# 1:5 exhibition model of an all-electric communications satellite

## Who and why
- A satellite company's sales team shows the platform at trade fairs. Visitors must grasp how the wings, reflectors and thruster arms unfold.

## What it shows (flight sizes)
- Body 2.1 × 1.8 × 3.0 m, with a visible equipment bay.
- Two wings, each with four panels of 3.85 × 2.5 m.
- Two reflectors of 2.35 m diameter and one of 2.0 m.
- Two jointed thruster arms.

## Volume and cost
- Four a year. A premium piece: looks come before cost.

## Size and mass
- Displayed with part-folded wings: within 4.5 m wide, 2.0 m deep and 2.2 m high. Large halls want the wings flat.
- Body's underside at least 1.0 m above the floor.
- Plinth within 450 mm along the wings and 600 mm front to back.
- At most 75 kg complete; no carried unit over 30 kg.

## Use
- Two people change the pose a few times a year. Every joint stays where it is set.
- Wings go from flat to stowed against the body, reflectors from level to upright, arms from level to straight down.
- Booth power cannot be counted on.
- Ordinary metric hand tools only.

## Loads
- With both wings off, it stands against a 40 N sideways push at 1.7 m.
- A visitor's 20 N fingertip, sideways on the thruster at the end of an arm, does no damage.

## Environment
- Indoor halls, 10 to 35 °C, under spotlights.
- Carpet or hard floor, uneven by 4 mm up or down at each support.

**Design reasoning**

## What tips and what twists

At 1:5 the body is 420 × 360 × 600 mm and each panel 770 × 500 mm. Flat, the wings span 7.93 m. A wing weighs about 6.2 kg, so three cases govern:

- **Tipping.** The plinth is narrow along the wings, where the wings hang.
- **Twist.** A folded wing hangs beside its hinges and twists its own panels.
- **Touch.** 20 N on the outer thruster of an outstretched arm acts 474 mm from the shoulder.

## Where the wings' weight goes

| Choice | Option | Outcome |
|---|---|---|
| Wing support | Cantilever from the body | One flat wing puts 6.2 kg × 9.81 × 1.79 m = 109 N m over the near feet, against 82 N m that rights the centre unit. It falls over |
| | **Two floor stands per wing** | Chosen; the stands glide as the wing folds |
| Joints | Motors | 21 posing axes would need power, for a few moves a year |
| | **Friction joints set by hand** | Chosen |
| Panel | 6 mm aluminium plate | 6.2 kg each, 50 kg for eight |
| | 6 mm plywood | Twisting stiffness 600 × 6³ / 12 = 11,000 N mm |
| | **Aluminium skins on a light core** | 26,000 × 0.3 × 5.26² / 2 = 108,000 N mm at about 1.2 kg. Chosen |

## A heavy foot under a narrow plinth

The plinth is 400 × 530 mm, with feet 183 mm either side of centre. A 390 × 520 × 9.53 mm steel plate adds 15 kg low down. The centre unit then weighs about 45.8 kg and rights 45.8 × 9.81 × 0.183 = 82 N m, or 48 N at 1.7 m.

The 38.1 mm steel pole has a 4 mm wall. A gathered wing off its stands loads it with 6.2 × 9.81 × 0.96 m = 58 N m. Over 1.03 m between sockets, with 63,100 mm⁴ of section, the pole leans 0.26°. A 2 mm wall would lean 1.7 times as far.

## Wing roots that stay upright

A 2.66 mm side wall alone is a poor anchor for a wing. Each root therefore turns in a bronze bush whose 52 mm nose passes through the wall into an aluminium tube running from wall to wall.

A 6 mm pin crosses the 25 mm spigot through a 6.4 mm hole. The play leaves 0.9° each way, enough to set the hinge lines plumb. Stowing asks an estimated 50 N m here. Two nested disc springs would hold the trim against only about 35 N m, so each root has four, which hold 35 × 4 / 2 = 70 N m. On the bare yoke, a push and a pull of 70 / 0.496 = 141 N at its outer corners still set it. Before release the trim is to be tested against more than 50 N m. Should it slip, the pin bears the load: 50 / 0.025 = 2 kN on each shear face, or 71 MPa.

## Panels and their stands

Each panel has 0.3 mm aluminium skins over 4.76 mm of foam in a plywood rim. The rim takes the hinge screws. Where a stand clamps on, an aluminium insert replaces the plywood, which would creep under the grip.

A stand is a steel tube on a 220 mm foot with five PTFE glides. Its saddle screws from 5 mm below to 11 mm above its drawn height. I estimate that carpet drag asks 17 N m of the clamp, which holds 27.

## Joints that stay where a hand leaves them

Disc springs set the pressure, so wear does not slacken a joint at once. Two hinges on a fold give 2 × 630 N × 0.3 × 5.6 mm = 2.1 N m at their fibre washers; drag under the nuts brings it to about 2.5. All these torques are estimates to be tested.

| Joint | Asked, N m | Held, N m |
|---|---|---|
| Wing root hinge | 1.7 | 3 |
| Panel folds, off the stands | 2.0 | 2.5 |
| Arm shoulder and elbow | 0.8 | 1.7 |
| Wrist pitch and roll | under 0.3 | 0.7 |
| Reflector | 2 | 4.8 |

The arms' aluminium drums are hard anodised against galling. Dowels in arc grooves end the travel of the reflectors, shoulders, elbows and wrist pitch. A printed key ends the wrist's roll.

## A body of flat sheets

Flat sheets screwed to 12.7 mm bars need no tooling, and the cover and rear wall come off for service. The clear cover is acrylic. Over 576 mm between end screws it grows about 0.7 mm more than the aluminium in 25 K. Its 4 mm holes round M3 screws leave 1 mm.

## What each family is made of

| Pieces | Material | Process and what it asks |
|---|---|---|
| Walls, decks, frame, crest | Aluminium 5052-H32 | Laser-cut; flat outlines |
| Posts, rails, sills | Aluminium 6061-T6 | Sawn and tapped; stock sections |
| Ballast plate, stand feet, saddle jaws | Mild steel S235 | Laser-cut |
| Poles | Mild steel S235 | Sawn tube; stand poles welded to their feet |
| Plinth | MDF | Sawn with mitres, glued |
| Sockets, ring, reflector bases | Aluminium 6061-T6 | Turned |
| Bushes; spigots | Phosphor bronze; steel C45 | Turned; the spigot's tongue milled |
| Hinge leaves, knuckles, arm links, saddles | Aluminium 6061-T6 | Milled from bar |
| Yokes | Aluminium 6061-T6 | Laser-cut, then reamed on the mill |
| Boxes, towers, tanks, wrists, backings | PA12 | Powder-printed; hollows need a way out for powder |
| Radiators, horns, dish lugs | Resin | Printed, for finer detail |
| Dishes | ABS | Vacuum-formed; 5° draft at the rim |
| Panel skins; rims; cores; cell lattices | Aluminium 5052-H32; plywood; foam; PET film | Laser-cut flat, then bonded |
| Cover | Acrylic | Laser-cut |

At four a year only the dishes justify a forming tool. Screws, dowels, disc springs, levelling feet and glides are bought. There are no cables or hoses; five bent brass rods represent the gas pipes.

## Putting it up and taking it down

1. Build the ballast plate, socket and pole, and lower the glued plinth over the pole.
2. Pin the bottom deck to the pole. Add the bay, side walls, wing roots and roof, then the front and rear faces.
3. Hang the arms and reflectors.
4. Fit the outriggers named below, then hang each wing from the inside outward, folded. Clamp on each stand as soon as its panel hangs. Take the outriggers off last.

For transport it parts into stand, body, wings and reflectors. To stow, fit the outriggers and gather the wing first, then slide off its stands. Raise the dishes, let the arms hang, and shut the first panel last.

## Check against the brief

- **What it shows:** met at 1:5; besides the body and panels above, it has dishes of 470, 470 and 400 mm, two jointed arms and a bay behind a clear cover.
- **Display space:** met; about 4.05 m wide, 1.65 m deep and 1.99 m high.
- **Underside height:** met, 1,155 mm.
- **Plinth:** met, 400 × 530 mm.
- **Total mass:** to be weighed on the first one. I book 56 kg, but the units add up to about 64 kg, or 69 with the outriggers.
- **Carried units:** met by estimate; the stand is heaviest, with 15 kg of plate, 4 of pole and 5 of plinth.
- **40 N push, wings off:** open until the centre unit is weighed. With 46 kg it stands 48 N. If the whole weighs only the booked 56 kg, that unit has 38 kg and just reaches 40 N; it then needs a thicker ballast plate.
- **20 N on an arm:** to be tested. The printed wrist sees 20 × 156 / (20 × 13.6² / 6) = 5 MPa. At the shoulder 9.5 N m exceeds the 630 N × 13 mm = 8.2 N m that keeps the drums shut. The wrist's pitch and roll joints see 3.4 and 2.9 N m against 210 N × 13 mm = 2.7 N m. All three gape, at the screw by at most the last 0.05 mm of spring travel, and the screw holds: at the shoulder it takes 9.5 / 0.013 = 730 N, or 83 MPa, and even the softest stainless grade, A2-50, yields only at 210.
- **Joints stay set:** to be tested. The wing roots' trim holds an estimated 70 N m where stowing asks 50; the folds have the least margin.
- **Posing by two people:** missed until the outriggers are worked out. Without them, an open wing off its stands tips the centre unit over.
- **Ranges:** the hinges allow all of them. Stowing is to be tested, because I estimate only 6 mm between a stowed wing and the raised front dishes.
- **Uneven floor:** met. The centre feet only lengthen, so they start 4 mm out. The stands' saddles then need 0 to 8 mm above their drawn height, within their −5 to 11.
- **No power, metric hand tools:** met; nothing in it is electric, and its screws and nuts take hex keys, spanners, a 7 mm socket for the arms' sunken lock nuts and a cross-head screwdriver.
- **Temperature:** met from 10 to 35 °C at the cover, the piece that grows most against its frame, with 0.7 mm of its 1 mm. Not shown under spotlights: acrylic 10 K warmer than the frame grows 576 × 0.00007 × 10 = 0.4 mm more, which is too much. Before release its warmth under them must be measured and its holes widened to suit; the bonded panels are to be tested.
- **Cost:** not costed.

The main trade-off is the narrow plinth. The stands must never leave an open wing, and one gathered wing hung alone leaves about 35 N m of righting moment. That is only 21 N at 1.7 m, so before release the centre unit needs removable outriggers, for which I allow 5 kg, that hold it up even under an open wing; they go on before a wing is hung, leaves its stands or swings out from the body, and come off for display. Against an open wing and a 40 N push at 1.7 m, and with a centre unit of only 38 kg, their feet must stand at least (6.2 × 9.81 × 1.97 + 40 × 1.7) / (44.2 × 9.81) = 0.43 m from the centre. How they grip the ballast plate under the plinth, and how they meet an uneven floor, has still to be worked out. The model doesn't yet have these outriggers.

design.py (build123d, millimetres) builds the pieces and their assembly, and ends with product, the parts list, where each made piece names the folder of its shop programs. Its other words: bodies: what moves as one, the first standing still; joins: how the copies of a body hold; joints: a tree, each at 0 in the pose drawn; stops: copies that meet at the end of a range; order: each copy with the way it comes from, and how far; show: about six seconds of the product at work; yearly: how many are made in a year; spec: the ratings, loads, sizes and flows of such a product; drives: what moves each axis; tolerances: datums, sizes and fits that matter, by piece. Part 1 of 3:

FILE: design.py
"""Exhibition model, 1:5, of an all-electric communications satellite. Every joint is set by hand; it has no electrics."""

import math
from collections import defaultdict
from functools import cache

from build123d import *


# ---------------------------------------------------------------- sizes
PITCH = {3: 0.5, 4: 0.7, 5: 0.8, 6: 1.0, 8: 1.25, 10: 1.5, 12: 1.75}  # ISO metric coarse
CLEAR = {3: 3.4, 4: 4.5, 5: 5.5, 6: 6.6}  # ISO 273 medium
PILOT_D, PILOT_DEEP = 2.3, 9  # for 2.9 tapping screws in PA12
PEG_D, PEG_HOLE, PEG_L = 4, 4.2, 2.5  # pegs that locate glued fittings
SHELL = 2.5  # wall of printed pieces
LEAD_IN = 0.5
DOWEL_FIT = 0.03  # a dowel's hole is reamed so much under where it is pressed in, and over where it slips in
WASHER_T = {"Washer M4": 0.8, "Washer M6": 1.6, "Washer M8": 1.6, "Washer M10": 2, "Large washer M4": 1, "Nylon washer M3": 0.8}  # ISO 7089 and ISO 7093
SUNK_D = 6.72  # head of an ISO 10642 M3 screw
# DIN 2093 A disc springs load the friction joints. By shaft size: outside, thickness, height when free, bore, newtons when pressed, grams
DISC_SPRING = {4: (8, 0.4, 0.6, 4.2, 210, 0.11), 6: (12.5, 0.7, 1.0, 6.2, 660, 0.51), 8: (16, 0.9, 1.25, 8.2, 1010, 1.05), 16: (31.5, 1.75, 2.45, 16.3, 3870, 7.8)}
DISC_TRAVEL = 0.75  # of the cone's height; the pivot screw or the spigot's journal sets it
# shaft size, discs nested
DISCS = {"Disc spring M4": (4, 1), "Disc stack M4": (4, 3), "Disc stack M6": (6, 2), "Disc spring M8": (8, 1), "Brake spring": (16, 4)}

# Centre stand
FOOT_H = 12
BALLAST_T, FOOT_INSET = 9.53, 17  # without its wings the model rights 82 N m, which is 48 N at 1.7 m
PLINTH_Z, SKIRT_Z, PLINTH_TOP_Z = FOOT_H + BALLAST_T, 110, 285
PLINTH_BASE, PLINTH_TOP, BOARD = (400, 530), (300, 325), 12
PLINTH_HOLE = 39
POLE_D = 38.1
POLE_WALL, POLE_PIN_HOLE = 4, 6.8
SOCKET_BORE, SOCKET_HUB, SOCKET_H = POLE_D + 0.2, 54, 52
SOCKET_D, SOCKET_FLANGE, SOCKET_PCD, SOCKET_PIN_Z = 100, 12, 80, 30
PIN_SCREW_L, PIN_SCREW_TIP = 45, 4.7  # passes the pole's near wall and clamps its far wall to the socket
PIN_SCREW_Y = PIN_SCREW_L - math.sqrt((POLE_D / 2 - POLE_WALL) ** 2 - (PIN_SCREW_TIP / 2) ** 2)

# Body; heights on it count from its underside
BODY_W, BODY_D, BODY_H, BODY_Z = 420, 360, 600, 1155
WALL, DECK_T, COVER_T, BAR = 2.66, 4.76, 3, 12.7
LIGHT_WALL = 1.9  # of the bay wall, the rear wall, the top deck and its crest
COVER_HOLE = 4  # lets the acrylic grow with heat
IN_X, IN_Y, IN_Z = BODY_W / 2 - WALL, BODY_D / 2 - WALL, BODY_H - LIGHT_WALL
POST_X, POST_Y, RAIL_Z = IN_X - BAR / 2, IN_Y - BAR / 2, IN_Z - BAR / 2
RAIL_L = 2 * (IN_X - BAR) - 0.4
RIM_SCREW_ZS = [RAIL_Z - 144 * k for k in range(5)]
RAIL_FACE_X, RAIL_DECK_X = 67, 162
FRAME_SCREW_ZS = (275, 414)  # the front frame's own screws lie flush behind radiators
WALL_RAIL_L, WALL_RAIL_Z, WALL_RAIL_SCREW_YS = 2 * (IN_Y - BAR) - 0.4, DECK_T + BAR / 2, (-80, 0, 80)
STUD_L, POST_STUD_ZS, RAIL_STUD_YS = 20, (80, 320, 560), (-120, 120)  # clinch studs, flush in the side walls under the paint
RIM_SCREWS = [(s * POST_X, z) for s in (-1, 1) for z in RIM_SCREW_ZS] + [(s * RAIL_FACE_X, RAIL_Z) for s in (-1, 1)]
WINDOW_W, WINDOW_Z0, WINDOW_Z1 = 388, 67, 584
SILL_T, SILL_H, SILL_SCREW_XS = 9.525, 57.15, (-135, 0, 135)
SILL_Y = IN_Y - SILL_T / 2
BAY_Y = -17  # face of the bay wall
BAY_RAIL_Y = BAY_Y + LIGHT_WALL + BAR / 2
BAY_SCREWS = [(s * RAIL_FACE_X, z) for s in (-1, 1) for z in (DECK_T + BAR / 2, RAIL_Z)]
BAY_HOLES = [(-109, 512, 18), (105, 512, 15), (123, 549, 15), (126, 455, 13), (166, 313, 14), (177, 449, 7), (172, 396, 7),
             (114, 575, 11), (172, 155, 12), (61, 30, 9), (-77, 30, 9), (166, 30, 13), (-132, 461, 12)]  # x, z, diameter
BAY_SLOTS, BAY_SLOT = [(176, 517), (176, 483), (-70, 562)], (18, 9)
BAY_CROSS_SLOT_AT, BAY_CROSS_SLOT = (184, 328), (14, 7)
CREST_H, CREST_TAB_X, CREST_TAB = 62, 120, 30
CREST_SPAN = {-1: (-126, 81), 1: (-70, 126)}  # raised edge of each side wall, from y to y
CORNER_R = 3  # of the side walls' free corners
EAR_L, EAR_H, EAR_TIP_H = 48, 135, 118  # each side wall's ear: the right one in front, the left one behind
KNOB_D, KNOB_L, KNOB_Y, KNOB_Z = 26, 18, 212, 16
RING_D, RING_LIP_D, RING_H, RING_LIP = 192, 202, 55, 8
RING_BORE, RING_THROAT, RING_FLANGE, RING_PCD, RING_KEY_HOLE = 185, 163, 8, 174, 8

# Fittings of the bay and its cover
TANK_D, TANK_L, TANK_DOME, TANK_X, TANK_Y, TANK_Z = 82, 262, 28, 85, -62, 319
TANK_SEAM_W, TANK_SEAM_H = 4, 0.6
TANK_BRACKET_W, TANK_BRACKET_T = 36, 3
TANK_BOSS_Z, TANK_PORT = 70, 5
PIPE_D, PIPE_BEND, PIPE_Y, PIPE_SEAT = 3, 5, BAY_Y - 7, 5
PORT_Z0, PORT_Z1 = (TANK_Z + s * (TANK_L / 2 + TANK_PORT - PIPE_SEAT) for s in (-1, 1))
PIPE_END_Y = BAY_Y + LIGHT_WALL + 3
PIPES = {
    "Fill pipe": [(TANK_X, TANK_Y, PORT_Z1), (TANK_X, TANK_Y, 470), (TANK_X, PIPE_Y, 470), (148, PIPE_Y, 470), (148, PIPE_Y, 45), (148, PIPE_END_Y, 45)],
    "Right feed pipe": [(TANK_X, TANK_Y, PORT_Z0), (TANK_X, TANK_Y, 170), (TANK_X, PIPE_Y, 170), (133, PIPE_Y, 170), (133, PIPE_Y, 35), (133, PIPE_END_Y, 35)],
    "Left feed pipe": [(-TANK_X, TANK_Y, PORT_Z0), (-TANK_X, TANK_Y, 170), (-TANK_X, PIPE_Y, 170), (-150, PIPE_Y, 170), (-150, PIPE_END_Y, 170)],
    "Long line": [(38, PIPE_END_Y, 403), (38, PIPE_Y, 403), (38, PIPE_Y, 26), (38, PIPE_END_Y, 26)],
    "Short line": [(-50, PIPE_END_Y, 176), (-50, PIPE_Y, 176), (-50, PIPE_Y, 26), (-50, PIPE_END_Y, 26)],
}
VALVE_BOX, REGULATOR_BOX, CONTROL_BOX = (44, 24, 16), (62, 22, 16), (66, 48, 55)  # width, height, depth
BAY_BOXES = {"Valve box": [(0, 463), (0, 308)], "Regulator box": [(0, 175)], "Control box": [(-12, 64)]}
BOX_PEG_X, BOX_PEG_D = 14, 6
POWER_UNIT, SWITCH_UNIT, BATTERY_UNIT = (130, 48, 24), (90, 50, 24), (90, 46, 48)
WALL_BOXES = {"Power unit": (1, [(-88, 267), (-95, 68)]), "Switch unit": (1, [(-105, 193), (-115, 367)]),
              "Battery unit": (-1, [(-115, 143), (-115, 72)])}  # side, and y and z of each
SMALL_POST, LARGE_POST = (42, 42), (52, 58)  # hold-downs: base diameter, height
POST_BASE_T, POST_HOLE_D = 3, 4
POST_PIN_D, POST_HEAD_L, POST_NECK_D, POST_NECK_L = 12, 7, 8, 6
SMALL_POSTS = [(s * 103, z) for s in (-1, 1) for z in (179, 554)]
LARGE_POSTS = [(s * 157, z) for s in (-1, 1) for z in (118, 479)]
RADIATOR_D, RADIATOR_L, RADIATOR_FINS = 36, 28, 8
RADIATORS = [(-POST_X, 205 + 68 * k) for k in range(4)] + [(POST_X, z) for z in (183, 228, 277, 330, 375, 419, 476, 546)]

# Fittings on top and underneath
FEED_DECK, FEED_DECK_X = (236, 158, 65), -28
FEED_DECK_Y = BAY_Y - FEED_DECK[1] / 2
FEED_DECK_SCREWS = [(sx * (FEED_DECK[0] / 2 - 6), sy * 55) for sx in (-1, 1) for sy in (-1, 1)]
TOWER_X, TOWER_Y, TOWER_YAW = 62, -15, 15  # on the feed deck
TOWER_BASE, TOWER_NECK, TOWER_H, TOWER_SPLAY = (58, 76), (46, 50), 128, 20
FEED_HEAD, FEED_REACH, FEED_Z, FEED_TILT = (54, 56, 84), 44, 120, 25
FEED_CROWN = ((14, 0), (6, 5), (0, 18))  # depth below the head's top, and how much narrower it is there
FEED_BAY_Z, FEED_BAY_H, FEED_LEDGE = 4, 42, 3  # the head's open front, from its underside, and the ledges above and below it
GUIDE_X, GUIDE_SET, GUIDE_COLLARS = 10, 11, ((8, 16), (17, 14), (26, 12))  # the waveguides; height and diameter of their collars
FEED_FACE_HOLES = ((-13, 15, 8), (0, 15, 8), (13, 15, 8), (-15, 29, 7), (0, 29, 14), (15, 29, 7))  # across, up, diameter
HORN_D, HORN_L, HORN_STEP, HORN_RING_ZS = 17, 50, 15, (16, 26, 36)
HORN_PEG_HOLE = CLEAR[PEG_D]  # room for a printed pair of pegs in a printed tower; the glue lies on the cluster's flat back
SCREW_PAIR = 9  # half the distance between a fitting's two screws
MAST, MAST_HEAD, MAST_HEAD_R, MAST_TILT = (36, 16, 114), (66, 44, 6), 18, 50
MASTS = [(-189, -158, 0), (-189, 100, 180)]  # x, y, heading
REAR_TOWER, REAR_TOWER_AT = (44, 30, 170), (10, 100)
SUN_SENSOR, SUN_SENSOR_AT = (32, 20, 36), (188, -156)
AFT_BOX, AFT_BOX_AT = (48, 28, 38), (-68, -156)
JET_D, JET_L, JETS = 20, 26, [(62, -156), (112, -156)]

# Wing roots
WING_Y, WING_Z = 15, 335
BUSH_D, BUSH_FLANGE, BUSH_PCD = 54, 8, 42
# The stands carry an open wing. They come off only once it is gathered, when it asks 44 N m of its root, and 50 at most while it is stowed
TUBE_D, TUBE_WALL, TUBE_SEAT_D, TUBE_TAP = 50.8, 9.525, 33, 12
BUSH_NOSE_D, BUSH_NOSE_L, BUSH_BORE = TUBE_SEAT_D - 0.05, 52, 25
SPIGOT_D, SPIGOT_FLOAT, SPIGOT_TAP = BUSH_BORE - 0.04, 0.5, 20  # 25 H7/f7
JOURNAL_D, BRAKE_D, BRAKE_BORE, BRAKE_T = 16, 32, 16.4, 3.42  # the spigot's inner end and the brake washer on it
# The index pin keeps the wing upright. Its hole in the spigot leaves just the roll that sets the hinge lines plumb
INDEX_D, INDEX_L, INDEX_Z, INDEX_HOLE, ROLL_TRIM = 6, 32, -20, 6.4, 0.9
FLANGE_DOWEL_D, FLANGE_DOWEL_L, FLANGE_DOWEL_PCD = 5, 10, 44  # they pass the pin's torque to the wall
COLLAR_D, COLLAR_T = 33, 2
ROOT_W, TONGUE_T = 20, 20
ROOT_X = BUSH_FLANGE + COLLAR_T + 1 + ROOT_W / 2  # root hinge, from the wall
FORK_FLOOR, FORK_PLAY = ROOT_W / 2 + 0.15, 0.3
ROOT_PIVOT_HOLE, SLEEVE_HOLE, SLEEVE_L = 8.1, 11, 8.5
BLOCK_L, BLOCK_H, BLOCK_REBATE_X = 47, 36, 15
YOKE_SCREW_X, YOKE_SCREW_Z = 26, 10
YOKE_L, YOKE_H, YOKE_ROOT_H, YOKE_BAR, YOKE_BRACE_X, YOKE_WINDOW_X = 544, 496, 58, 28, 308, 53
YOKE_T, YOKE_SEAT_Y = 9.53, -1  # the seat leaves the block 9 of thread
YOKE_DOWEL_D, YOKE_DOWEL_L, YOKE_DOWEL_X, YOKE_DOWEL_Z, YOKE_DOWEL_DEEP = 8, 16, 39, 11, 7  # they carry the wing's moment
YOKE_DOWEL_ZONE = 0.02  # position of their holes to each other, in the yoke and in the block

# Panels and their hinges
PANEL_L, PANEL_H = 770, 500
CORE_T, SHEET_T, BOND_T = 4.76, 0.3, 0.1  # a sandwich, because a folded wing loads its panels in twist
CORE_RIM, CORE_CORNER, FOAM_PLAY = 12, 46, 0.2  # a plywood rim round rigid foam
# A panel with a stand has an aluminium plate dovetailed into its lower rim, between the skins
HARD_POINT_X, HARD_POINT_WS, HARD_POINT_H = 52, (116, 132), 45  # from the panel's middle; widths at the edge and inside
LATTICE_T = 0.25  # self-adhesive film, with its adhesive
PANEL_T = CORE_T + 2 * (BOND_T + SHEET_T + LATTICE_T)
CELLS, LATTICE_BAR, LATTICE_RIM = (14, 16), 5, 10
HINGE_Z = PANEL_H / 2 - 18
HINGE_GAP, LEAF_SET = 14, 14.5  # from the hinge's axis to a panel's edge and to its face
LEAF_L, LEAF_H, LEAF_T, LEAF_SCREW_XS = 46, 16, 6, (24, 39)
KNUCKLE_R, HEEL_R, BLEND_R, PIVOT_HOLE = 9, 12, 3.3, 4.1
FIBRE_D, FIBRE_T = 16, 0.8  # the friction washer, dry between the knuckles' bare faces
WING_FOLDS = {-1: (2, 82, 159, 134, 125), 1: (7, 78, 143, 126, 125)}  # root hinge, then the four panel hinges
GATHERED = (35, 115, 158, 150, 150)  # folded up on its stands
# panel: the stand's distance from its inner edge, and how far outward it is slid off, to be clear of dishes and plinth when the wing is stowed
STANDS = {-1: {2: (460, 360), 4: (310, -360)}, 1: {1: (415, 1100), 3: (415, 1340)}}
STAND_FOOT_D, STAND_FOOT_T, STAND_D, STAND_WALL = 220, 2.28, 19.05, 1.2
GLIDE_D, GLIDE_T, GLIDE_SOLE_T, GLIDE_PCD, GLIDES = 40, 1.5, 0.5, 176, 5  # under the foot
SADDLE_D, SADDLE_L = 19, 33
SADDLE_HEAD, SADDLE_DEEP = (56, 22, 16), 9.5  # it grips the panel within its white rim
JAW_T, JAW_PLAY, JAW_SCREW_XS, JAW_SCREW_L, DOG_D, DOG_L = 2.66, 1, (-21, -7, 7, 21), 10, 2.5, 2  # takes panels up to 1 thicker than drawn
SADDLE_SLOT = round(PANEL_T + JAW_T + JAW_PLAY, 1)
SADDLE_TAP, SADDLE_STUD, PLUG_L, PLUG_COLLAR = 15, 50, 20, 3
SADDLE_RISE = 10  # turning the pole sets the saddle 5 lower to 11 higher; a thin nut locks it
SADDLE_Z = BODY_Z + WING_Z - PANEL_H / 2 + SADDLE_DEEP - SADDLE_L
STAND_SINK = 1  # the pole ends above the foot's underside, for the weld
STAND_L = SADDLE_Z - SADDLE_RISE - PLUG_COLLAR - STAND_SINK - GLIDE_T

# Reflectors
REFLECTOR_X, REFLECTOR_Z = 100, 33
BASE_D, BASE_T, BASE_PCD, BASE_CONE_D, BASE_CONE_L = 58, 7, 46, 36, 27
BOOM_D, BOOM_BORE = 11.112, 11.2
DRUM_R, DRUM_W, TAIL_L, TAIL_H, TAIL_BORE_L, TAIL_SCREW_X = 12, 18, 33, 18, 18, 25
STOP_R, STOP_D, STOP_HOLE, STOP_GROOVE, STOP_DEEP = 8.2, 4, 3.97, 4.3, 3.5
REFLECTOR_RANGE, BOOM_DROOP = (-8, 90), 4
BOOM_END, BOOM_SEAT = 240, 40
DISH_D, DISH_DEEP, DISH_REACH = 470, 12, 347
REAR_DISH_D = 400  # raised, it lies between the stowed yokes
DISH_SHEET, DISH_T, GLUE_LINE = 2, 1.85, 0.2  # the sheet before and after forming
DISH_RIM_H, DISH_RIM_R, DISH_DRAFT = 4, 4, 5  # a low rim, at which the formed sheet is trimmed
DISH_SPHERE = ((DISH_D / 2) ** 2 + DISH_DEEP ** 2) / (2 * DISH_DEEP)
BACKING_RIBS, BACKING_RIB_W, BACKING_RING_R, BACKING_INSET = 8, 8, 100, 53
BACKING_DEEP, BACKING_SPINE_W = (11, 5), 30  # the ribs at the centre and at their tips; the spine runs to the boom
LUG_W, LUG_OUT, LUG_IN = 14, 24, 25
# hinge's x, heading, pitch, the dish's centre beside its boom, its diameter, bearings of the lugs
REFLECTORS = {"left": (-REFLECTOR_X, 0, 2, -170, DISH_D, (18, 78, 178, 274)), "right": (REFLECTOR_X, 0, 1, 115, DISH_D, (0, 95, 198, 265)),
              "rear": (REFLECTOR_X, 180, -8, -REFLECTOR_X - DRUM_W - REAR_TOWER_AT[0], REAR_DISH_D, (75, 140, 210, 265))}

# Thruster arms
ARM_X, ARM_Y, ARM_DROP, ARM_BASE, ARM_BASE_T, ARM_SCREWS = 170, 148, 22, 52, 5, 41
ARM_R, ARM_W, ARM_LINK, ARM_BOOM = 13, 14, 85, 220
ARM_TUBE_D, ARM_TUBE_WALL, ARM_NECK, ARM_SPIGOT_D, ARM_SPIGOT_L, ARM_PIN_D = 12.7, 1.2, 20, 10, 20, 2.5
ARM_BORE, ARM_COUNTERBORE, ARM_NUT_SEAT, ARM_HEAD_SEAT = 4.4, 12.7, 5, 8
ARM_STOP_R, ARM_RELIEF = 9.3, 0.4  # the printed drums rub only outside the groove
ARM_KEY_W, ARM_KEY_H, ARM_KEY_ARC = 3.7, 3, 40  # the curved key that ends the wrist's roll
ROLL_NUT_SEAT, ROLL_NUT_SLOT = 5, (7.4, 5.4)  # the roll's lock nut lies captive within the wrist's roll drum
WRIST_WEB_W = 20  # between the wrist's drums; a 20 N fingertip on the head asks 5 MPa of it
SPRING_PIN_L, SPRING_PIN_WALL, SPRING_PIN_SLOT = 12, 0.5, 0.3
ROLL_X, PLATE_Y, PLATE_T = 26, 24, 4
ION_X, ION_D, ION_L, ION_NECK_D, ION_RIBS = 85, 86, 34, 76, 8
HALL_X, HALL_D, HALL_L, HALL_NECK_D = 169, 50, 28, 40
ARM_RANGES = {"shoulder": (0, 120), "elbow": (-15, 135), "wrist pitch": (-80, 80), "wrist roll": (-70, 170)}
ARM_POSES = {-1: (14, 14, -58, 10), 1: (16, 22, 76, 150)}
ARM_HEADINGS = {-1: 197, 1: 0}

UP = (Align.CENTER, Align.CENTER, Align.MIN)
DOWN = (Align.CENTER, Align.CENTER, Align.MAX)
X, Y, Z = Vector(1, 0, 0), Vector(0, 1, 0), Vector(0, 0, 1)


# ---------------------------------------------------------------- helpers
def polar(r, degrees):
    return r * math.cos(math.radians(degrees)), r * math.sin(math.radians(degrees))


def bolt_circle(pcd, count=4, start=45):
    return [polar(pcd / 2, start + 360 * k / count) for k in range(count)]


def pair(x, y):
    return [(x - SCREW_PAIR, y), (x + SCREW_PAIR, y)]


def facing(at, way):
    """A place whose z looks along way."""
    return Location(Plane(at, z_dir=way))


def revolved(profile):
    """Revolves the (radius, z) corners about z, in the open part."""
    with BuildSketch(Plane.XZ) as section:
        Polygon(*profile, align=None)
    revolve(section.sketch, Axis.Z)


def drill(places, d, depth):
    """Holes from each place down its z."""
    with Locations(*places):
        Cylinder(d / 2, depth, align=DOWN, mode=Mode.SUBTRACT)


def tap_blind(places, m, depth):
    """Blind threads, drilled three pitches deeper."""
    drill(places, m, depth)
    drill(places, m - PITCH[m], depth + 3 * PITCH[m])


def sheet(outline, thickness):
    with BuildPart() as plate:
        extrude(outline, thickness, dir=Z)
    return plate.part


def holes(points, d):
    with Locations(*points):
        Circle(d / 2, mode=Mode.SUBTRACT)


def tube(d, wall, length):
    with BuildPart() as cut:
        Cylinder(d / 2, length, align=UP)
        Hole(d / 2 - wall)
    return cut.part


# ---------------------------------------------------------------- standard parts
@cache
def make_button_screw(m, length):
    """ISO 7380."""
    head_d, head_h, key = {3: (5.7, 1.65, 2), 4: (7.6, 2.2, 2.5), 6: (10.5, 3.3, 4), 8: (14, 4.4, 5)}[m]
    with BuildPart() as screw:
        revolved([(0, -length), (0.4 * m, -length), (m / 2, 0.1 * m - length), (m / 2, 0), (head_d / 2, 0), (head_d / 2, 0.15 * head_h),
                  (0.44 * head_d, 0.5 * head_h), (0.65 * key, head_h), (0, head_h)])
        with BuildSketch(Plane.XY.offset(head_h)):
            RegularPolygon(key / 2, 6, major_radius=False)
        extrude(amount=-0.6 * head_h, mode=Mode.SUBTRACT)
    return screw.part


@cache
def make_cap_screw(m, length):
    """ISO 4762."""
    head_d, key = {10: (16, 8)}[m]
    with BuildPart() as screw:
        revolved([(0, -length), (m / 2 - 0.6, -length), (m / 2, 0.6 - length), (m / 2, 0), (head_d / 2, 0), (head_d / 2, 0.9 * m), (0.44 * head_d, m), (0, m)])
        with BuildSketch(Plane.XY.offset(m)):
            RegularPolygon(key / 2, 6, major_radius=False)
        extrude(amount=-0.55 * m, mode=Mode.SUBTRACT)
    return screw.part


@cache
def make_sunk_screw(length):
    """ISO 10642 M3."""
    with BuildPart() as screw:
        revolved([(0, -length), (1.2, -length), (1.5, 0.3 - length), (1.5, 1.5 - SUNK_D / 2), (SUNK_D / 2, 0), (0, 0)])
        with BuildSketch():
            RegularPolygon(1, 6, major_radius=False)
        extrude(amount=-1.3, mode=Mode.SUBTRACT)
    return screw.part


@cache
def make_jaw_screw():
    """ISO 4028 M4: a set screw with a dog point."""
    with BuildPart() as screw:
        add(make_set_screw(4, JAW_SCREW_L - DOG_L))
        with Locations((0, 0, DOG_L - JAW_SCREW_L)):
            Cylinder(DOG_D / 2, DOG_L, align=DOWN)
    return screw.part


@cache
def make_set_screw(m, length):
    """ISO 4026."""
    with BuildPart() as screw:
        revolved([(0, -length), (0.39 * m, -length), (m / 2, 0.11 * m - length), (m / 2, 0), (0, 0)])
        with BuildSketch():
            RegularPolygon(m / 4, 6, major_radius=False)
        extrude(amount=-0.39 * length, mode=Mode.SUBTRACT)
    return screw.part


@cache
def make_tapping_screw(length):
    """2.9, pan head."""
    with BuildPart() as screw:
        revolved([(0, -length), (0.3, -length), (1.45, 2.3 - length), (1.45, 0), (2.75, 0), (2.75, 1.4), (1.8, 2.4), (0, 2.4)])
        with Locations((0, 0, 2.4)):
            Box(2.8, 0.6, 1.2, align=DOWN, mode=Mode.SUBTRACT)
            Box(0.6, 2.8, 1.2, align=DOWN, mode=Mode.SUBTRACT)
    return screw.part


@cache
def make_lock_nut(m):
    """ISO 10511."""
    flats, metal, height = {4: (7, 3.2, 5), 8: (13, 6.8, 9.2)}[m]
    with BuildPart() as nut:
        with BuildSketch():
            RegularPolygon(flats / 2, 6, major_radius=False)
        extrude(amount=metal)
        with Locations((0, 0, metal)):
            Cone(0.47 * flats, 0.4 * flats, height - metal, align=UP)
        Hole(m / 2)
    return nut.part


FLANGE_NUT_H = 3.8


@cache
def make_flange_nut():
    """M3, like DIN 6923."""
    with BuildPart() as nut:
        revolved([(0, 0), (4, 0), (4, 0.7), (2.7, 1.2), (0, 1.2)])
        with BuildSketch():
            RegularPolygon(2.75, 6, major_radius=False)
        extrude(amount=FLANGE_NUT_H)
        Hole(1.5)
    return nut.part


@cache
def make_thin_nut():
    """ISO 4035 M10."""
    with BuildPart() as nut:
        with BuildSketch():
            RegularPolygon(8, 6, major_radius=False)
        extrude(amount=5)
        Hole(5)
    return nut.part


@cache
def make_washer(bore, d, thickness):
    return tube(d, (d - bore) / 2, thickness)


def pressed_height(m, count):
    _, thickness, free, *_ = DISC_SPRING[m]
    return count * thickness + (1 - DISC_TRAVEL) * (free - thickness)


@cache
def make_disc_spring(m, count):
    """DIN 2093 A, as pressed; nested discs are drawn as one"""
    d, single, _, bore, *_ = DISC_SPRING[m]
    thickness, height = count * single, pressed_height(m, count)
    with BuildPart() as disc:
        revolved([(d / 2, 0), (d / 2, thickness), (bore / 2, height), (bore / 2, height - thickness)])
    return disc.part


@cache
def make_spring_pin():
    """ISO 8752 2.5 x 12, as driven in."""
    with BuildPart() as pin:
        with Locations((0, 0, -SPRING_PIN_L / 2)):
            Cylinder(ARM_PIN_D / 2, SPRING_PIN_L)
            chamfer(pin.edges().filter_by(GeomType.CIRCLE), SPRING_PIN_WALL, SPRING_PIN_WALL / 2)
            Cylinder(ARM_PIN_D / 2 - SPRING_PIN_WALL, SPRING_PIN_L, mode=Mode.SUBTRACT)
        with Locations((0, -ARM_PIN_D / 2, -SPRING_PIN_L / 2)):
            Box(SPRING_PIN_SLOT, ARM_PIN_D, SPRING_PIN_L, mode=Mode.SUBTRACT)
    return pin.part


@cache
def make_dowel(d, length):
    """ISO 2338."""
    with BuildPart() as pin:
        Cylinder(d / 2, length, align=UP)
        chamfer(pin.edges().filter_by(GeomType.CIRCLE), d / 10)
    return pin.part


@cache
def make_clinch_stud():
    """Flush-head clinch stud M3."""
    with BuildPart() as stud:
        revolved([(0, 0), (1.5, 0), (1.5, STUD_L - 0.35), (1.15, STUD_L), (0, STUD_L)])
    return stud.part


@cache
def make_glide_pad():
    """Furniture glide: the self-adhesive rubber."""
    with BuildPart() as pad:
        revolved([(0, GLIDE_SOLE_T), (GLIDE_D / 2 - 0.5, GLIDE_SOLE_T), (GLIDE_D / 2, 2 * GLIDE_SOLE_T), (GLIDE_D / 2, GLIDE_T), (0, GLIDE_T)])
    return pad.part


@cache
def make_glide_sole():
    """Furniture glide: its PTFE face."""
    with BuildPart() as sole:
        Cone(GLIDE_D / 2 - 1, GLIDE_D / 2 - 0.5, GLIDE_SOLE_T, align=UP)
    return sole.part


@cache
def make_foot_stud():
    """Levelling foot M8 x 25: the stud."""
    with BuildPart() as stud:
        revolved([(0, 3 - FOOT_H), (4, 3 - FOOT_H), (4, 24.25), (3.25, 25), (0, 25)])
    return stud.part


@cache
def make_foot_base():
    """Levelling foot M8 x 25: the moulded base."""
    with BuildPart() as base:
        revolved([(0, -FOOT_H), (12, -FOOT_H), (12.5, 0.5 - FOOT_H), (12.5, 3 - FOOT_H), (8, 6 - FOOT_H), (0, 6 - FOOT_H)])
        with BuildSketch():
            RegularPolygon(7, 6, major_radius=False)
        extrude(amount=-6)
        drill([Location()], 8, FOOT_H - 3)
    return base.part


# ---------------------------------------------------------------- centre stand
FEET = [(sx * (PLINTH_BASE[0] / 2 - FOOT_INSET), sy * (PLINTH_BASE[1] / 2 - FOOT_INSET)) for sx in (-1, 1) for sy in (-1, 1)]


@cache
def make_ballast_plate():
    width, depth = (size - 10 for size in PLINTH_BASE)
    with BuildSketch() as outline:
        RectangleRounded(width, depth, 4)
        holes(bolt_circle(SOCKET_PCD), CLEAR[6])
        holes(FEET, 8)
    return sheet(outline.sketch, BALLAST_T)


def plinth_half(axis, z):
    """Half the plinth's outside size along x (0) or y (1) at the height z."""
    rise = max(z - SKIRT_Z, 0) / (PLINTH_TOP_Z - SKIRT_Z)
    return (PLINTH_BASE[axis] + (PLINTH_TOP[axis] - PLINTH_BASE[axis]) * rise) / 2


def board_section(along, sloping):
    """(y, z) corners of a plinth board that lies along x on the near side; the top edge of a sloping one is mitred."""
    z0, z1, inner_z = (SKIRT_Z, PLINTH_TOP_Z, PLINTH_TOP_Z - BOARD) if sloping else (PLINTH_Z, SKIRT_Z, SKIRT_Z)
    return [(inset - plinth_half(1 - along, z), z) for inset, z in ((0, z0), (BOARD, z0), (BOARD, inner_z), (0, z1))]


def board_mitre(along, sloping):
    """A board ends in the planes |x| = reach - y + lean * z."""
    (y0, z0), *_, (y1, z1) = board_section(along, sloping)
    low, high = plinth_half(along, z0) + y0, plinth_half(along, z1) + y1
    lean = (high - low) / (z1 - z0)
    return low - lean * z0, lean


def plinth_board(along, sloping):
    reach, lean = board_mitre(along, sloping)
    with BuildPart() as board:
        with BuildSketch(Plane.YZ):
            Polygon(*board_section(along, sloping), align=None)
        extrude(amount=max(PLINTH_BASE), both=True)
        for s in (-1, 1):
            split(bisect_by=Plane((s * reach, 0, 0), z_dir=(s, 1, -lean)), keep=Keep.BOTTOM)
    return board.part


@cache
def make_front_skirt():
    return plinth_board(0, False)


@cache
def make_side_skirt():
    return plinth_board(1, False)


@cache
def make_front_slope():
    return plinth_board(0, True)


@cache
def make_side_slope():
    return plinth_board(1, True)


PLINTH_TOP_UNDERSIDE = [2 * (plinth_half(axis, PLINTH_TOP_Z - BOARD) - BOARD) for axis in (0, 1)]


@cache
def make_plinth_top():
    with BuildPart() as board:
        with BuildSketch():
            Rectangle(*PLINTH_TOP)
        with BuildSketch(Plane.XY.offset(-BOARD)):
            Rectangle(*PLINTH_TOP_UNDERSIDE)
        loft(ruled=True)
        Hole(PLINTH_HOLE / 2)
    return board.part


POLE_L = BODY_Z - PLINTH_Z


@cache
def make_centre_pole():
    with BuildPart() as pole:
        add(tube(POLE_D, POLE_WALL, POLE_L))
        drill([facing((0, POLE_D / 2, z), Y) for z in (SOCKET_PIN_Z, POLE_L - SOCKET_PIN_Z)], POLE_PIN_HOLE, 2 * POLE_WALL)  # for the pin screws
    return pole.part


SOCKET_OUTSIDE = [(SOCKET_HUB / 2 - 1, SOCKET_H), (SOCKET_HUB / 2, SOCKET_H - 1), (SOCKET_HUB / 2, SOCKET_FLANGE + 2), (SOCKET_HUB / 2 + 2, SOCKET_FLANGE),
                  (SOCKET_D / 2 - 1, SOCKET_FLANGE), (SOCKET_D / 2, SOCKET_FLANGE - 1), (SOCKET_D / 2, 0)]
SOCKET_INSIDE = [(SOCKET_BORE / 2 + 1, SOCKET_H), (SOCKET_BORE / 2, SOCKET_H - 1), (SOCKET_BORE / 2, 0)]


@cache
def make_pole_socket():
    with BuildPart() as socket:
        revolved(SOCKET_OUTSIDE + SOCKET_INSIDE[::-1])
        drill([(x, y, SOCKET_FLANGE) for x, y in bolt_circle(SOCKET_PCD)], 6, SOCKET_FLANGE)
        drill([facing((0, SOCKET_HUB / 2, SOCKET_PIN_Z), Y)], 6, SOCKET_HUB / 2)
    return socket.part


# ---------------------------------------------------------------- body
WALL_STUDS = [(s * POST_Y, z) for s in (-1, 1) for z in POST_STUD_ZS] + [(y, WALL_RAIL_Z) for y in RAIL_STUD_YS]
WALL_BUSH_SCREWS = [(WING_Y + y, WING_Z + z) for y, z in bolt_circle(BUSH_PCD)]
FLANGE_DOWELS = [(0, s * FLANGE_DOWEL_PCD / 2) for s in (-1, 1)]
WALL_DOWELS = [(WING_Y + y, WING_Z + z) for y, z in FLANGE_DOWELS]


def side_wall(s):
    """Flat: x is the body's y, y its height."""
    d, (crest0, crest1) = BODY_D / 2, CREST_SPAN[s]
    with BuildSketch() as outline:
        Rectangle(BODY_D, BODY_H, align=(Align.CENTER, Align.MIN))
        with Locations((crest0, BODY_H)):
            Rectangle(crest1 - crest0, CREST_H, align=Align.MIN)
        Polygon(*[(-s * y, z) for y, z in ((d, 0), (d + EAR_L, 0), (d + EAR_L, EAR_TIP_H), (d, EAR_H))][::-s], align=None)
        fillet([v for v in outline.vertices() if abs(v.X) > d + 1 or v.Y > BODY_H + 1], CORNER_R)
        holes([(WING_Y, WING_Z)], BUSH_NOSE_D + 0.3)
        holes(WALL_BUSH_SCREWS, CLEAR[4])
        holes(WALL_DOWELS, FLANGE_DOWEL_D + DOWEL_FIT)
        holes(WALL_STUDS, 3)
        if s < 0:
            holes([(KNOB_Y, KNOB_Z)], PEG_HOLE)
    return sheet(outline.sketch, WALL)


@cache
def make_left_wall():
    return side_wall(-1)


@cache
def make_right_wall():
    return side_wall(1)


BASE_SCREWS = bolt_circle(BASE_PCD, 6, 30)


def base_screws(*xs):
    return [(x + dx, REFLECTOR_Z + dz) for x in xs for dx, dz in BASE_SCREWS]


def end_panel(*reflector_xs, hole=CLEAR[3]):
    """Notched round the reflectors' bases, so that it comes off while they stay"""
    with BuildSketch() as outline:
        Rectangle(2 * IN_X - 0.2, BODY_H, align=(Align.CENTER, Align.MIN))
        holes(RIM_SCREWS, hole)
        for x in reflector_xs:
            with Locations((x, 0)):
                SlotCenterToCenter(2 * REFLECTOR_Z, BASE_D + 1, rotation=90, mode=Mode.SUBTRACT)
    return outline.sketch


FRAME_SCREWS = [(s * POST_X, z) for s in (-1, 1) for z in FRAME_SCREW_ZS]
SILL_FACE_SCREW = (0, REFLECTOR_Z)  # holds the rear wall


@cache
def make_front_frame():
    with BuildPart() as frame:
        with BuildSketch():
            add(end_panel())
            holes(base_screws(-REFLECTOR_X, REFLECTOR_X), CLEAR[3])
            with Locations((0, WINDOW_Z0)):
                Rectangle(WINDOW_W, WINDOW_Z1 - WINDOW_Z0, align=(Align.CENTER, Align.MIN), mode=Mode.SUBTRACT)
        extrude(amount=WALL)
        with Locations(*[(x, z, WALL) for x, z in FRAME_SCREWS]):
            CounterSinkHole(CLEAR[3] / 2, SUNK_D / 2, counter_sink_angle=90)
    return frame.part


@cache
def make_rear_wall():
    with BuildSketch() as outline:
        add(end_panel(REFLECTOR_X))
        holes([SILL_FACE_SCREW], CLEAR[3])
    return sheet(outline.sketch, LIGHT_WALL)


@cache
def make_cover():
    with BuildSketch() as outline:
        add(end_panel(-REFLECTOR_X, REFLECTOR_X, hole=COVER_HOLE))
        holes(SMALL_POSTS + LARGE_POSTS, CLEAR[3])
        holes(RADIATORS, PEG_HOLE)
    return sheet(outline.sketch, COVER_T)


SILL_SCREWS = [(x, s * SILL_Y) for s in (-1, 1) for x in SILL_SCREW_XS]
WALL_RAIL_SCREWS = [(s * POST_X, y) for s in (-1, 1) for y in WALL_RAIL_SCREW_YS]
BAY_RAIL_SCREWS = [(s * RAIL_DECK_X, BAY_RAIL_Y) for s in (-1, 1)]
EDGE_RAIL_SCREWS = [(sx * RAIL_DECK_X, sy * POST_Y) for sx in (-1, 1) for sy in (-1, 1)]
ARM_BASE_SCREWS = [(s * ARM_SCREWS / 2, ARM_W / 2) for s in (-1, 1)]
ARM_SEATS = {s: Location((s * ARM_X, s * ARM_Y, 0), (0, 0, turn)) for s, turn in ARM_HEADINGS.items()}
ARM_DECK_SCREWS = [tuple((seat * Pos(*point)).position)[:2] for seat in ARM_SEATS.values() for point in ARM_BASE_SCREWS]
AFT_SCREWS = pair(*AFT_BOX_AT) + JETS
ROOF_SCREWS = [(FEED_DECK_X + x, FEED_DECK_Y + y) for x, y in FEED_DECK_SCREWS] + \
              [p for x, y, *_ in (*MASTS, REAR_TOWER_AT, SUN_SENSOR_AT) for p in pair(x, y)]


@cache
def make_bottom_deck():
    with BuildSketch() as outline:
        Rectangle(2 * IN_X - 0.2, 2 * IN_Y)
        holes(bolt_circle(SOCKET_PCD), CLEAR[6])
        holes(bolt_circle(RING_PCD) + SILL_SCREWS + WALL_RAIL_SCREWS, CLEAR[4])
        holes(BAY_RAIL_SCREWS + AFT_SCREWS, CLEAR[3])
        holes(ARM_DECK_SCREWS, 4)
    return sheet(outline.sketch, DECK_T)


@cache
def make_top_deck():
    with BuildSketch() as outline:
        Rectangle(2 * IN_X - 0.4, 2 * IN_Y)
        holes(BAY_RAIL_SCREWS + EDGE_RAIL_SCREWS + ROOF_SCREWS, CLEAR[3])
        with Locations(*[(s * CREST_TAB_X, BAY_Y + LIGHT_WALL / 2) for s in (-1, 1)]):
            Rectangle(CREST_TAB + 0.4, LIGHT_WALL + 0.3, mode=Mode.SUBTRACT)
    return sheet(outline.sketch, LIGHT_WALL)


@cache
def make_crest():
    with BuildSketch() as outline:
        Rectangle(2 * IN_X - 0.2, CREST_H, align=(Align.CENTER, Align.MIN))
        with Locations((-CREST_TAB_X, 0), (CREST_TAB_X, 0)):
            Rectangle(CREST_TAB, LIGHT_WALL - 0.1, align=(Align.CENTER, Align.MAX))
    return sheet(outline.sketch, LIGHT_WALL)


TANK_SCREWS = [(sx * TANK_X, TANK_Z + sz * TANK_BOSS_Z) for sx in (-1, 1) for sz in (-1, 1)]


@cache
def make_bay_wall():
    with BuildSketch() as outline:
        with Locations((0, DECK_T)):
            Rectangle(2 * IN_X - 0.2, IN_Z - DECK_T - 0.2, align=(Align.CENTER, Align.MIN))
        with Locations((-IN_X, DECK_T), (IN_X, DECK_T)):  # for the wall rails
            Rectangle(2 * BAR + 1, 2 * BAR + 1, mode=Mode.SUBTRACT)
        for x, z, d in BAY_HOLES:
            holes([(x, z)], d)
        with Locations(*BAY_SLOTS):
            SlotOverall(*BAY_SLOT, rotation=90, mode=Mode.SUBTRACT)
        with Locations(BAY_CROSS_SLOT_AT):
            SlotOverall(*BAY_CROSS_SLOT, mode=Mode.SUBTRACT)
        holes(BAY_SCREWS + TANK_SCREWS, CLEAR[3])
        holes([(x, z) for path in PIPES.values() for x, y, z in path if y == PIPE_END_Y], PIPE_D + 0.2)
        holes([(x + s * BOX_PEG_X, z) for places in BAY_BOXES.values() for x, z in places for s in (-1, 1)], BOX_PEG_D + 0.3)
    return sheet(outline.sketch, LIGHT_WALL)


@cache
def make_corner_post():
    with BuildPart() as post:
        Box(BAR, BAR, IN_Z - DECK_T, align=UP)
        drill([facing((0, BAR / 2, z - DECK_T), Y) for z in (*RIM_SCREW_ZS, *FRAME_SCREW_ZS)], 3, BAR)
        drill([facing((BAR / 2, 0, z - DECK_T), X) for z in POST_STUD_ZS], CLEAR[3], BAR)
    return post.part


@cache
def make_wall_rail():
    with BuildPart() as rail:
        Box(BAR, WALL_RAIL_L, BAR)
        drill([facing((BAR / 2, y, 0), X) for y in RAIL_STUD_YS], CLEAR[3], BAR)
        drill([(0, y, BAR / 2) for y in WALL_RAIL_SCREW_YS], 4, BAR)
    return rail.part


@cache
def make_rail():
    with BuildPart() as rail:
        Box(RAIL_L, BAR, BAR)
        drill([facing((s * RAIL_FACE_X, BAR / 2, 0), Y) for s in (-1, 1)], 3, BAR)
        drill([(s * RAIL_DECK_X, 0, BAR / 2) for s in (-1, 1)], 3, BAR)
    return rail.part


SILL_TAP = 9
SILL_FACE_HOLES = [*base_screws(-REFLECTOR_X, REFLECTOR_X), SILL_FACE_SCREW]


@cache
def make_sill_bar():
    with BuildPart() as bar:
        Box(RAIL_L, SILL_T, SILL_H, align=UP)
        drill([facing((x, SILL_T / 2, z - DECK_T), Y) for x, z in SILL_FACE_HOLES], 3, SILL_T)
        tap_blind([facing((x, 0, 0), -Z) for x in SILL_SCREW_XS], 4, SILL_TAP)
    return bar.part


RING_OUTSIDE = [(RING_LIP_D / 2 - 0.5, RING_H), (RING_LIP_D / 2, RING_H - 0.5), (RING_LIP_D / 2, RING_H - RING_LIP),
                (RING_D / 2, RING_H - RING_LIP - 12), (RING_D / 2, 0)]
RING_INSIDE = [(RING_BORE / 2 + 1, RING_H), (RING_BORE / 2, RING_H - 1), (RING_BORE / 2, RING_FLANGE + 1), (RING_BORE / 2 - 1, RING_FLANGE),
               (RING_THROAT / 2, RING_FLANGE), (RING_THROAT / 2, 0)]


@cache
def make_adapter_ring():
    with BuildPart() as ring:
        revolved(RING_OUTSIDE + RING_INSIDE[::-1])
        drill([(x, y, RING_FLANGE) for x, y in bolt_circle(RING_PCD)], 4, RING_FLANGE)
        drill([facing((0, RING_D / 2, SOCKET_PIN_Z), Y)], RING_KEY_HOLE, 8)  # way to the pole's pin screw
    return ring.part


KNOB_PROFILE = [(KNOB_D / 2 - 7, KNOB_L), (KNOB_D / 2 - 2, KNOB_L - 3), (KNOB_D / 2, KNOB_L - 8), (KNOB_D / 2, 0)]
FITTING_TAP = 7


@cache
def make_ear_knob():
    with BuildPart() as knob:
        revolved([(0, KNOB_L), *KNOB_PROFILE, (PEG_D / 2, 0), (PEG_D / 2, -PEG_L), (0, -PEG_L)])
    return knob.part


# ---------------------------------------------------------------- fittings of the bay
@cache
def make_tank():
    barrel, back = TANK_L / 2 - TANK_DOME, BAY_Y - TANK_Y
    with BuildPart() as tank:
        for wall, mode in ((0, Mode.ADD), (2, Mode.SUBTRACT)):
            with BuildSketch(Plane.XZ):
                Rectangle(TANK_D - 2 * wall, 2 * barrel)
                with Locations((0, -barrel), (0, barrel)):
                    Ellipse(TANK_D / 2 - wall, TANK_DOME - wall)
                split(bisect_by=Plane.YZ)
            revolve(axis=Axis.Z, mode=mode)
        revolved([(TANK_D / 2 - 1, -TANK_SEAM_W / 2), (TANK_D / 2 + TANK_SEAM_H, -TANK_SEAM_W / 2),
                  (TANK_D / 2 + TANK_SEAM_H, TANK_SEAM_W / 2), (TANK_D / 2 - 1, TANK_SEAM_W / 2)])  # the girth seam
        ports = [facing((0, 0, s * (TANK_L / 2 + TANK_PORT)), s * Z) for s in (-1, 1)]
        bosses = [facing((0, back, s * TANK_BOSS_Z), Y) for s in (-1, 1)]
        with Locations(*ports, *bosses):
            Cylinder(5.5, 10, align=DOWN)
        with BuildSketch(Plane.XY.offset(-TANK_L / 2 - TANK_PORT)):  # the bracket from the lower port to the wall
            Polygon((-4, 0), (4, 0), (TANK_BRACKET_W / 2, back), (-TANK_BRACKET_W / 2, back), align=None)
        extrude(amount=TANK_BRACKET_T)
        drill(ports, PIPE_D + 0.2, 10)
        drill(bosses, PILOT_D, 10)
        drill([facing((0, back, z), Y) for z in (-30, 30)], 10, 10)  # lets the powder out
    return tank.part


@cache
def make_pipe(name):
    with BuildPart() as pipe:
        with BuildLine() as path:
            FilletPolyline(*PIPES[name], radius=PIPE_BEND)
        with BuildSketch(Plane(path.wire() @ 0, z_dir=path.wire() % 0)):
            Circle(PIPE_D / 2)
        sweep(path=path.wire())
    return pipe.part


def equipment_box(width, height, depth, pegged):
    """An empty dummy case that is open toward its wall, with a chamfered front and two rows of connectors."""
    with BuildPart() as case:
        Box(width, height, depth - 2, align=UP)
        chamfer(case.faces().sort_by(Axis.Z)[-1].edges(), 1)
        Box(width - 2 * SHELL, height - 2 * SHELL, depth - 2 - SHELL, align=UP, mode=Mode.SUBTRACT)
        with Locations((0, 0, depth - 2)), GridLocations(width / 3.5, height / 2.6, 3, 2):
            Box(width / 5, height / 6, 2, align=UP)
        if pegged:
            with Locations((-BOX_PEG_X, 0), (BOX_PEG_X, 0)):
                Cylinder(BOX_PEG_D / 2 + 1.5, depth - 3, align=UP)
                Cylinder(BOX_PEG_D / 2, PEG_L, align=DOWN)
    return case.part


@cache
def make_valve_box():
    return equipment_box(*VALVE_BOX, True)


@cache
def make_regulator_box():
    return equipment_box(*REGULATOR_BOX, True)


@cache
def make_control_box():
    return equipment_box(*CONTROL_BOX, True)


@cache
def make_power_unit():
    return equipment_box(*POWER_UNIT, False)


@cache
def make_switch_unit():
    return equipment_box(*SWITCH_UNIT, False)


@cache
def make_battery_unit():
    return equipment_box(*BATTERY_UNIT, False)

def hold_down_profile(d, height):
    r = POST_PIN_D / 2
    return [(r - 1, height), (r, height - 1), (r, 0.5 * height), (0.24 * d, POST_BASE_T), (d / 2 - 0.5, POST_BASE_T), (d / 2, POST_BASE_T - 0.5), (d / 2, 0)]


def hold_down_holes(d):
    return bolt_circle(0.72 * d, 4, 0)


def hold_down(d, height):
    with BuildPart() as post:
        revolved([(0, height), *hold_down_profile(d, height), (0, 0)])
        with Locations((0, 0, height - POST_HEAD_L)):  # the neck under its head
            Cylinder(POST_PIN_D, POST_NECK_L, align=DOWN, mode=Mode.SUBTRACT)
            Cylinder(POST_NECK_D / 2, POST_NECK_L, align=DOWN)
        drill([(x, y, POST_BASE_T) for x, y in hold_down_holes(d)], POST_HOLE_D, POST_BASE_T)
        tap_blind([facing((0, 0, 0), -Z)], 3, FITTING_TAP)
    return post.part


@cache
def make_small_hold_down():
    return hold_down(*SMALL_POST)


@cache
def make_large_hold_down():
    return hold_down(*LARGE_POST)


@cache
def make_radiator():
    with BuildPart() as radiator:
        Cylinder(6, RADIATOR_L, align=UP)
        with BuildSketch(Plane.XY.offset(6)):
            with PolarLocations(RADIATOR_D / 4, RADIATOR_FINS):
                Rectangle(RADIATOR_D / 2, 3)
        extrude(amount=RADIATOR_L - 8)
        with Locations((0, 0, 4)):
            Cylinder(RADIATOR_D / 3, 3, align=UP)
        Cylinder(PEG_D / 2, PEG_L, align=DOWN)
    return radiator.part


# ---------------------------------------------------------------- fittings on top and underneath
def tower_place(s):
    """On the feed deck."""
    return Location((s * TOWER_X, TOWER_Y, FEED_DECK[2]), (0, 0, s * TOWER_YAW))


def feed_place(s):
    """On a tower: the middle of its head, z up the horns' axis."""
    return Location((s * TOWER_SPLAY, -FEED_REACH, FEED_Z), (-FEED_TILT, 0, 0))


def pilots(points):
    drill([facing((x, y, 0), -Z) for x, y in points], PILOT_D, PILOT_DEEP)


@cache
def make_feed_deck():
    width, depth, height = FEED_DECK
    with BuildPart() as deck:
        Box(width, depth, height, align=UP)
        chamfer(deck.faces().sort_by(Axis.Z)[-1].edges(), 1)
        Box(width - 2 * SHELL, depth - 2 * SHELL, height - SHELL, align=UP, mode=Mode.SUBTRACT)
        with Locations(*FEED_DECK_SCREWS):
            Box(9, 8, height - 2, align=UP)
        pilots(FEED_DECK_SCREWS)
        drill([tower_place(s) * Pos(x, y) for s in (-1, 1) for x, y in pair(0, 0)], CLEAR[3], SHELL)
    return deck.part


def feed_tower(s):
    """A leaning hollow column under a trussed head, whose open front shows the waveguides."""
    width, depth, height = FEED_HEAD
    head = Plane(feed_place(s))
    with BuildPart() as tower:
        for wall, z0, z1, mode in ((0, 0, TOWER_H, Mode.ADD), (SHELL, 11, FEED_Z - 45, Mode.SUBTRACT)):
            for z in (z0, z1):
                rise = z / TOWER_H
                with BuildSketch(Plane.XY.offset(z)), Locations((s * TOWER_SPLAY * rise, -14 * rise)):
                    Rectangle(*[low + (high - low) * rise - 2 * wall for low, high in zip(TOWER_BASE, TOWER_NECK)])
            loft(ruled=True, mode=mode)
        with BuildSketch(head.offset(-height / 2)):
            Rectangle(width, depth)
        for below, less in FEED_CROWN:
            with BuildSketch(head.offset(height / 2 - below)):
                Rectangle(width - less, depth - less)
        loft(ruled=True)
        front = head.location * Pos(0, -depth / 2, FEED_BAY_Z - height / 2)
        with Locations(front):  # the open front
            Box(width - 8, 44, FEED_BAY_H, align=UP, mode=Mode.SUBTRACT)
        with Locations(*[front * Pos(0, 0, z) for z in (-FEED_LEDGE, FEED_BAY_H)]):
            Box(width, 2 * FEED_LEDGE, FEED_LEDGE, align=UP)
        guides = [front * Pos(x, GUIDE_SET, -1) for x in (-GUIDE_X, GUIDE_X)]
        with Locations(*guides):
            Cone(7, 3, FEED_BAY_H + 2, align=UP)
        for z, d in GUIDE_COLLARS:
            with Locations(*[guide * Pos(0, 0, z) for guide in guides]):
                Cylinder(d / 2, 2)
        for side in (-1, 1):  # the trusses
            with BuildSketch(Plane(head.location * Location(Plane((side * width / 2, 0, 0), Y, side * X)))):
                with Locations((10, -side * 19), (10, side * 17), (-14, side * 20)):
                    with PolarLocations(7, 4):
                        Polygon((-4.5, 0), (3, -7.5), (3, 7.5), align=None)
            extrude(amount=-2.5, mode=Mode.SUBTRACT)
        drill([head.location * Pos(x, y, height / 2) for x, y in ((-9, -9), (9, -9), (0, 9))], 10, 5)
        for x, z, d in FEED_FACE_HOLES:
            drill([head.location * facing((x, -depth / 2, z), -Y)], d, 7)
        drill([head.location * facing((x, -6, -height / 2), -Z) for x in (-HORN_STEP / 2, HORN_STEP / 2)], HORN_PEG_HOLE, PEG_L + 0.5)
        with Locations(facing((0, -4, 50), X)):
            Cylinder(8, 100, mode=Mode.SUBTRACT)
        with Locations(facing((s * 4, 0, 26), Y)):
            Cylinder(7, 100, mode=Mode.SUBTRACT)
        pilots(pair(0, 0))
    return tower.part


@cache
def make_left_tower():
    return feed_tower(-1)


@cache
def make_right_tower():
    return feed_tower(1)


@cache
def make_horn_cluster():
    with BuildPart() as horns:
        Box(3 * HORN_STEP + 2, 2 * HORN_STEP + 6, 5, align=DOWN)
        with Locations((0, 0, -5)), GridLocations(HORN_STEP, HORN_STEP, 3, 2):
            Cone(HORN_D / 2, HORN_D / 2 - 2, HORN_L - 5, align=DOWN)
        with Locations(*[(0, 0, -z) for z in HORN_RING_ZS]), GridLocations(HORN_STEP, HORN_STEP, 3, 2):
            Cylinder(HORN_D / 2 + 0.3, 2, align=DOWN)
        with Locations((0, 0, -HORN_L)), GridLocations(HORN_STEP, HORN_STEP, 3, 2):
            Cone(HORN_D / 2 - 2, 3, HORN_L - 10, align=UP, mode=Mode.SUBTRACT)
        with Locations((-HORN_STEP / 2, 0), (HORN_STEP / 2, 0)):
            Cylinder(PEG_D / 2, PEG_L, align=UP)
    return horns.part


def column(width, depth, height, slot_zs):
    """An upright with oval lightening holes and two screw holes in its foot."""
    with BuildPart() as upright:
        Box(width, depth, height, align=UP)
        chamfer(upright.edges().filter_by(Axis.Z), 1.5)
        with BuildSketch(Plane.XZ), Locations(*[(0, z) for z in slot_zs]):
            SlotOverall(width / 2, width / 3.5)
        extrude(amount=depth, both=True, mode=Mode.SUBTRACT)
        pilots(pair(0, 0))
    return upright.part


@cache
def make_tracker_mast():
    width, depth, thickness = MAST_HEAD
    head = Location((0, -7, MAST[2]), (MAST_TILT, 0, 0))
    with BuildPart() as mast:
        add(column(*MAST, (48, 70, 90)))
        with BuildSketch(Plane(head)) as plate:
            Rectangle(width, depth)
            fillet(plate.vertices(), MAST_HEAD_R)
        extrude(amount=thickness / 2, both=True)
        with Locations(*[head * Pos(s * (MAST[0] / 2 + 4), 0, 0) for s in (-1, 1)]):  # ribs under the head
            Box(3, depth - 14, thickness + 2, align=DOWN)
        trackers = [head * Pos(s * (width / 2 - 8), y, 0) for s in (-1, 1) for y in (-7, 9)]
        with Locations(*trackers):
            Cone(4, 6, 18, align=UP)
        drill([place * Pos(0, 0, 18) for place in trackers], 7, 5)
    return mast.part


@cache
def make_rear_tower():
    width, depth, height = REAR_TOWER
    head = Location((0, 8, height), (FEED_TILT, 0, 0))
    with BuildPart() as tower:
        add(column(*REAR_TOWER, (40, 70, 100, 128)))
        with Locations(head):
            Box(width + 6, depth + 24, 26)
        mouth = head * Pos(0, 17, -50)
        with Locations(mouth):  # the rear dish's horn
            Cone(9, 6, 40, align=UP)
            Cone(7, 2, 30, align=UP, mode=Mode.SUBTRACT)
    return tower.part


@cache
def make_sun_sensor():
    width, depth, height = SUN_SENSOR
    with BuildPart() as sensor:
        Box(width, depth, height, align=UP)
        with Locations((0, -depth / 2, 23)):
            Box(width - 8, 8, 18, mode=Mode.SUBTRACT)
        drill([facing((0, depth / 2, 23), Y)], 10, depth)
        pilots(pair(0, 0))
    return sensor.part


@cache
def make_aft_box():
    width, depth, height = AFT_BOX
    with BuildPart() as case:
        Box(width, depth, height, align=UP)
        with Locations((0, 0, height / 2 + 4)), GridLocations(width / 4, depth, 3, 2):
            Box(5, 5, height - 8, mode=Mode.SUBTRACT)
        drill([(x, 0, height) for x in (-11, 11)], 16, 24)
        pilots(pair(0, 0))
    return case.part


@cache
def make_jet():
    with BuildPart() as jet:
        revolved([(0, 0), (JET_D / 2, 0), (JET_D / 2, 12), (4, 15), (JET_D / 2 - 1, JET_L), (JET_D / 2 - 3, JET_L), (1.5, 16), (0, 16)])
        pilots([(0, 0)])
    return jet.part


# ---------------------------------------------------------------- wing root
CROSS_TUBE_L, TUBE_SEAT_L = 2 * IN_X, BUSH_NOSE_L + 8
TUBE_SEAT = [(TUBE_SEAT_D / 2 + LEAD_IN, 0), (TUBE_SEAT_D / 2, LEAD_IN), (TUBE_SEAT_D / 2, TUBE_SEAT_L), (TUBE_D / 2 - TUBE_WALL, TUBE_SEAT_L)]


@cache
def make_cross_tube():
    """Takes both bushes' noses and their screws, so that it carries a wing's moment to both walls"""
    with BuildPart() as beam:
        revolved([(TUBE_D / 2, 0), *TUBE_SEAT, *[(r, CROSS_TUBE_L - z) for r, z in TUBE_SEAT[::-1]], (TUBE_D / 2, CROSS_TUBE_L)])
        tap_blind([facing((x, y, z), way) for x, y in bolt_circle(BUSH_PCD) for z, way in ((0, -Z), (CROSS_TUBE_L, Z))], 4, TUBE_TAP)
    return beam.part


BUSH_OUTSIDE = [(BUSH_NOSE_D / 2 - LEAD_IN, -BUSH_NOSE_L), (BUSH_NOSE_D / 2, LEAD_IN - BUSH_NOSE_L), (BUSH_NOSE_D / 2, 0), (BUSH_D / 2, 0), (BUSH_D / 2, BUSH_FLANGE)]


@cache
def make_root_bush():
    with BuildPart() as bush:
        revolved([*BUSH_OUTSIDE, (BUSH_BORE / 2 + LEAD_IN, BUSH_FLANGE), (BUSH_BORE / 2, BUSH_FLANGE - LEAD_IN), (BUSH_BORE / 2, -BUSH_NOSE_L)])
        drill([(x, y, BUSH_FLANGE) for x, y in bolt_circle(BUSH_PCD)], CLEAR[4], BUSH_FLANGE)
        drill([(x, y, BUSH_FLANGE) for x, y in FLANGE_DOWELS], FLANGE_DOWEL_D - DOWEL_FIT, BUSH_FLANGE)
        drill([facing((BUSH_NOSE_D / 2, 0, INDEX_Z), X)], INDEX_D - DOWEL_FIT, BUSH_NOSE_D)
    return bush.part


SPIGOT_SHOULDER = SPIGOT_FLOAT - BUSH_NOSE_L
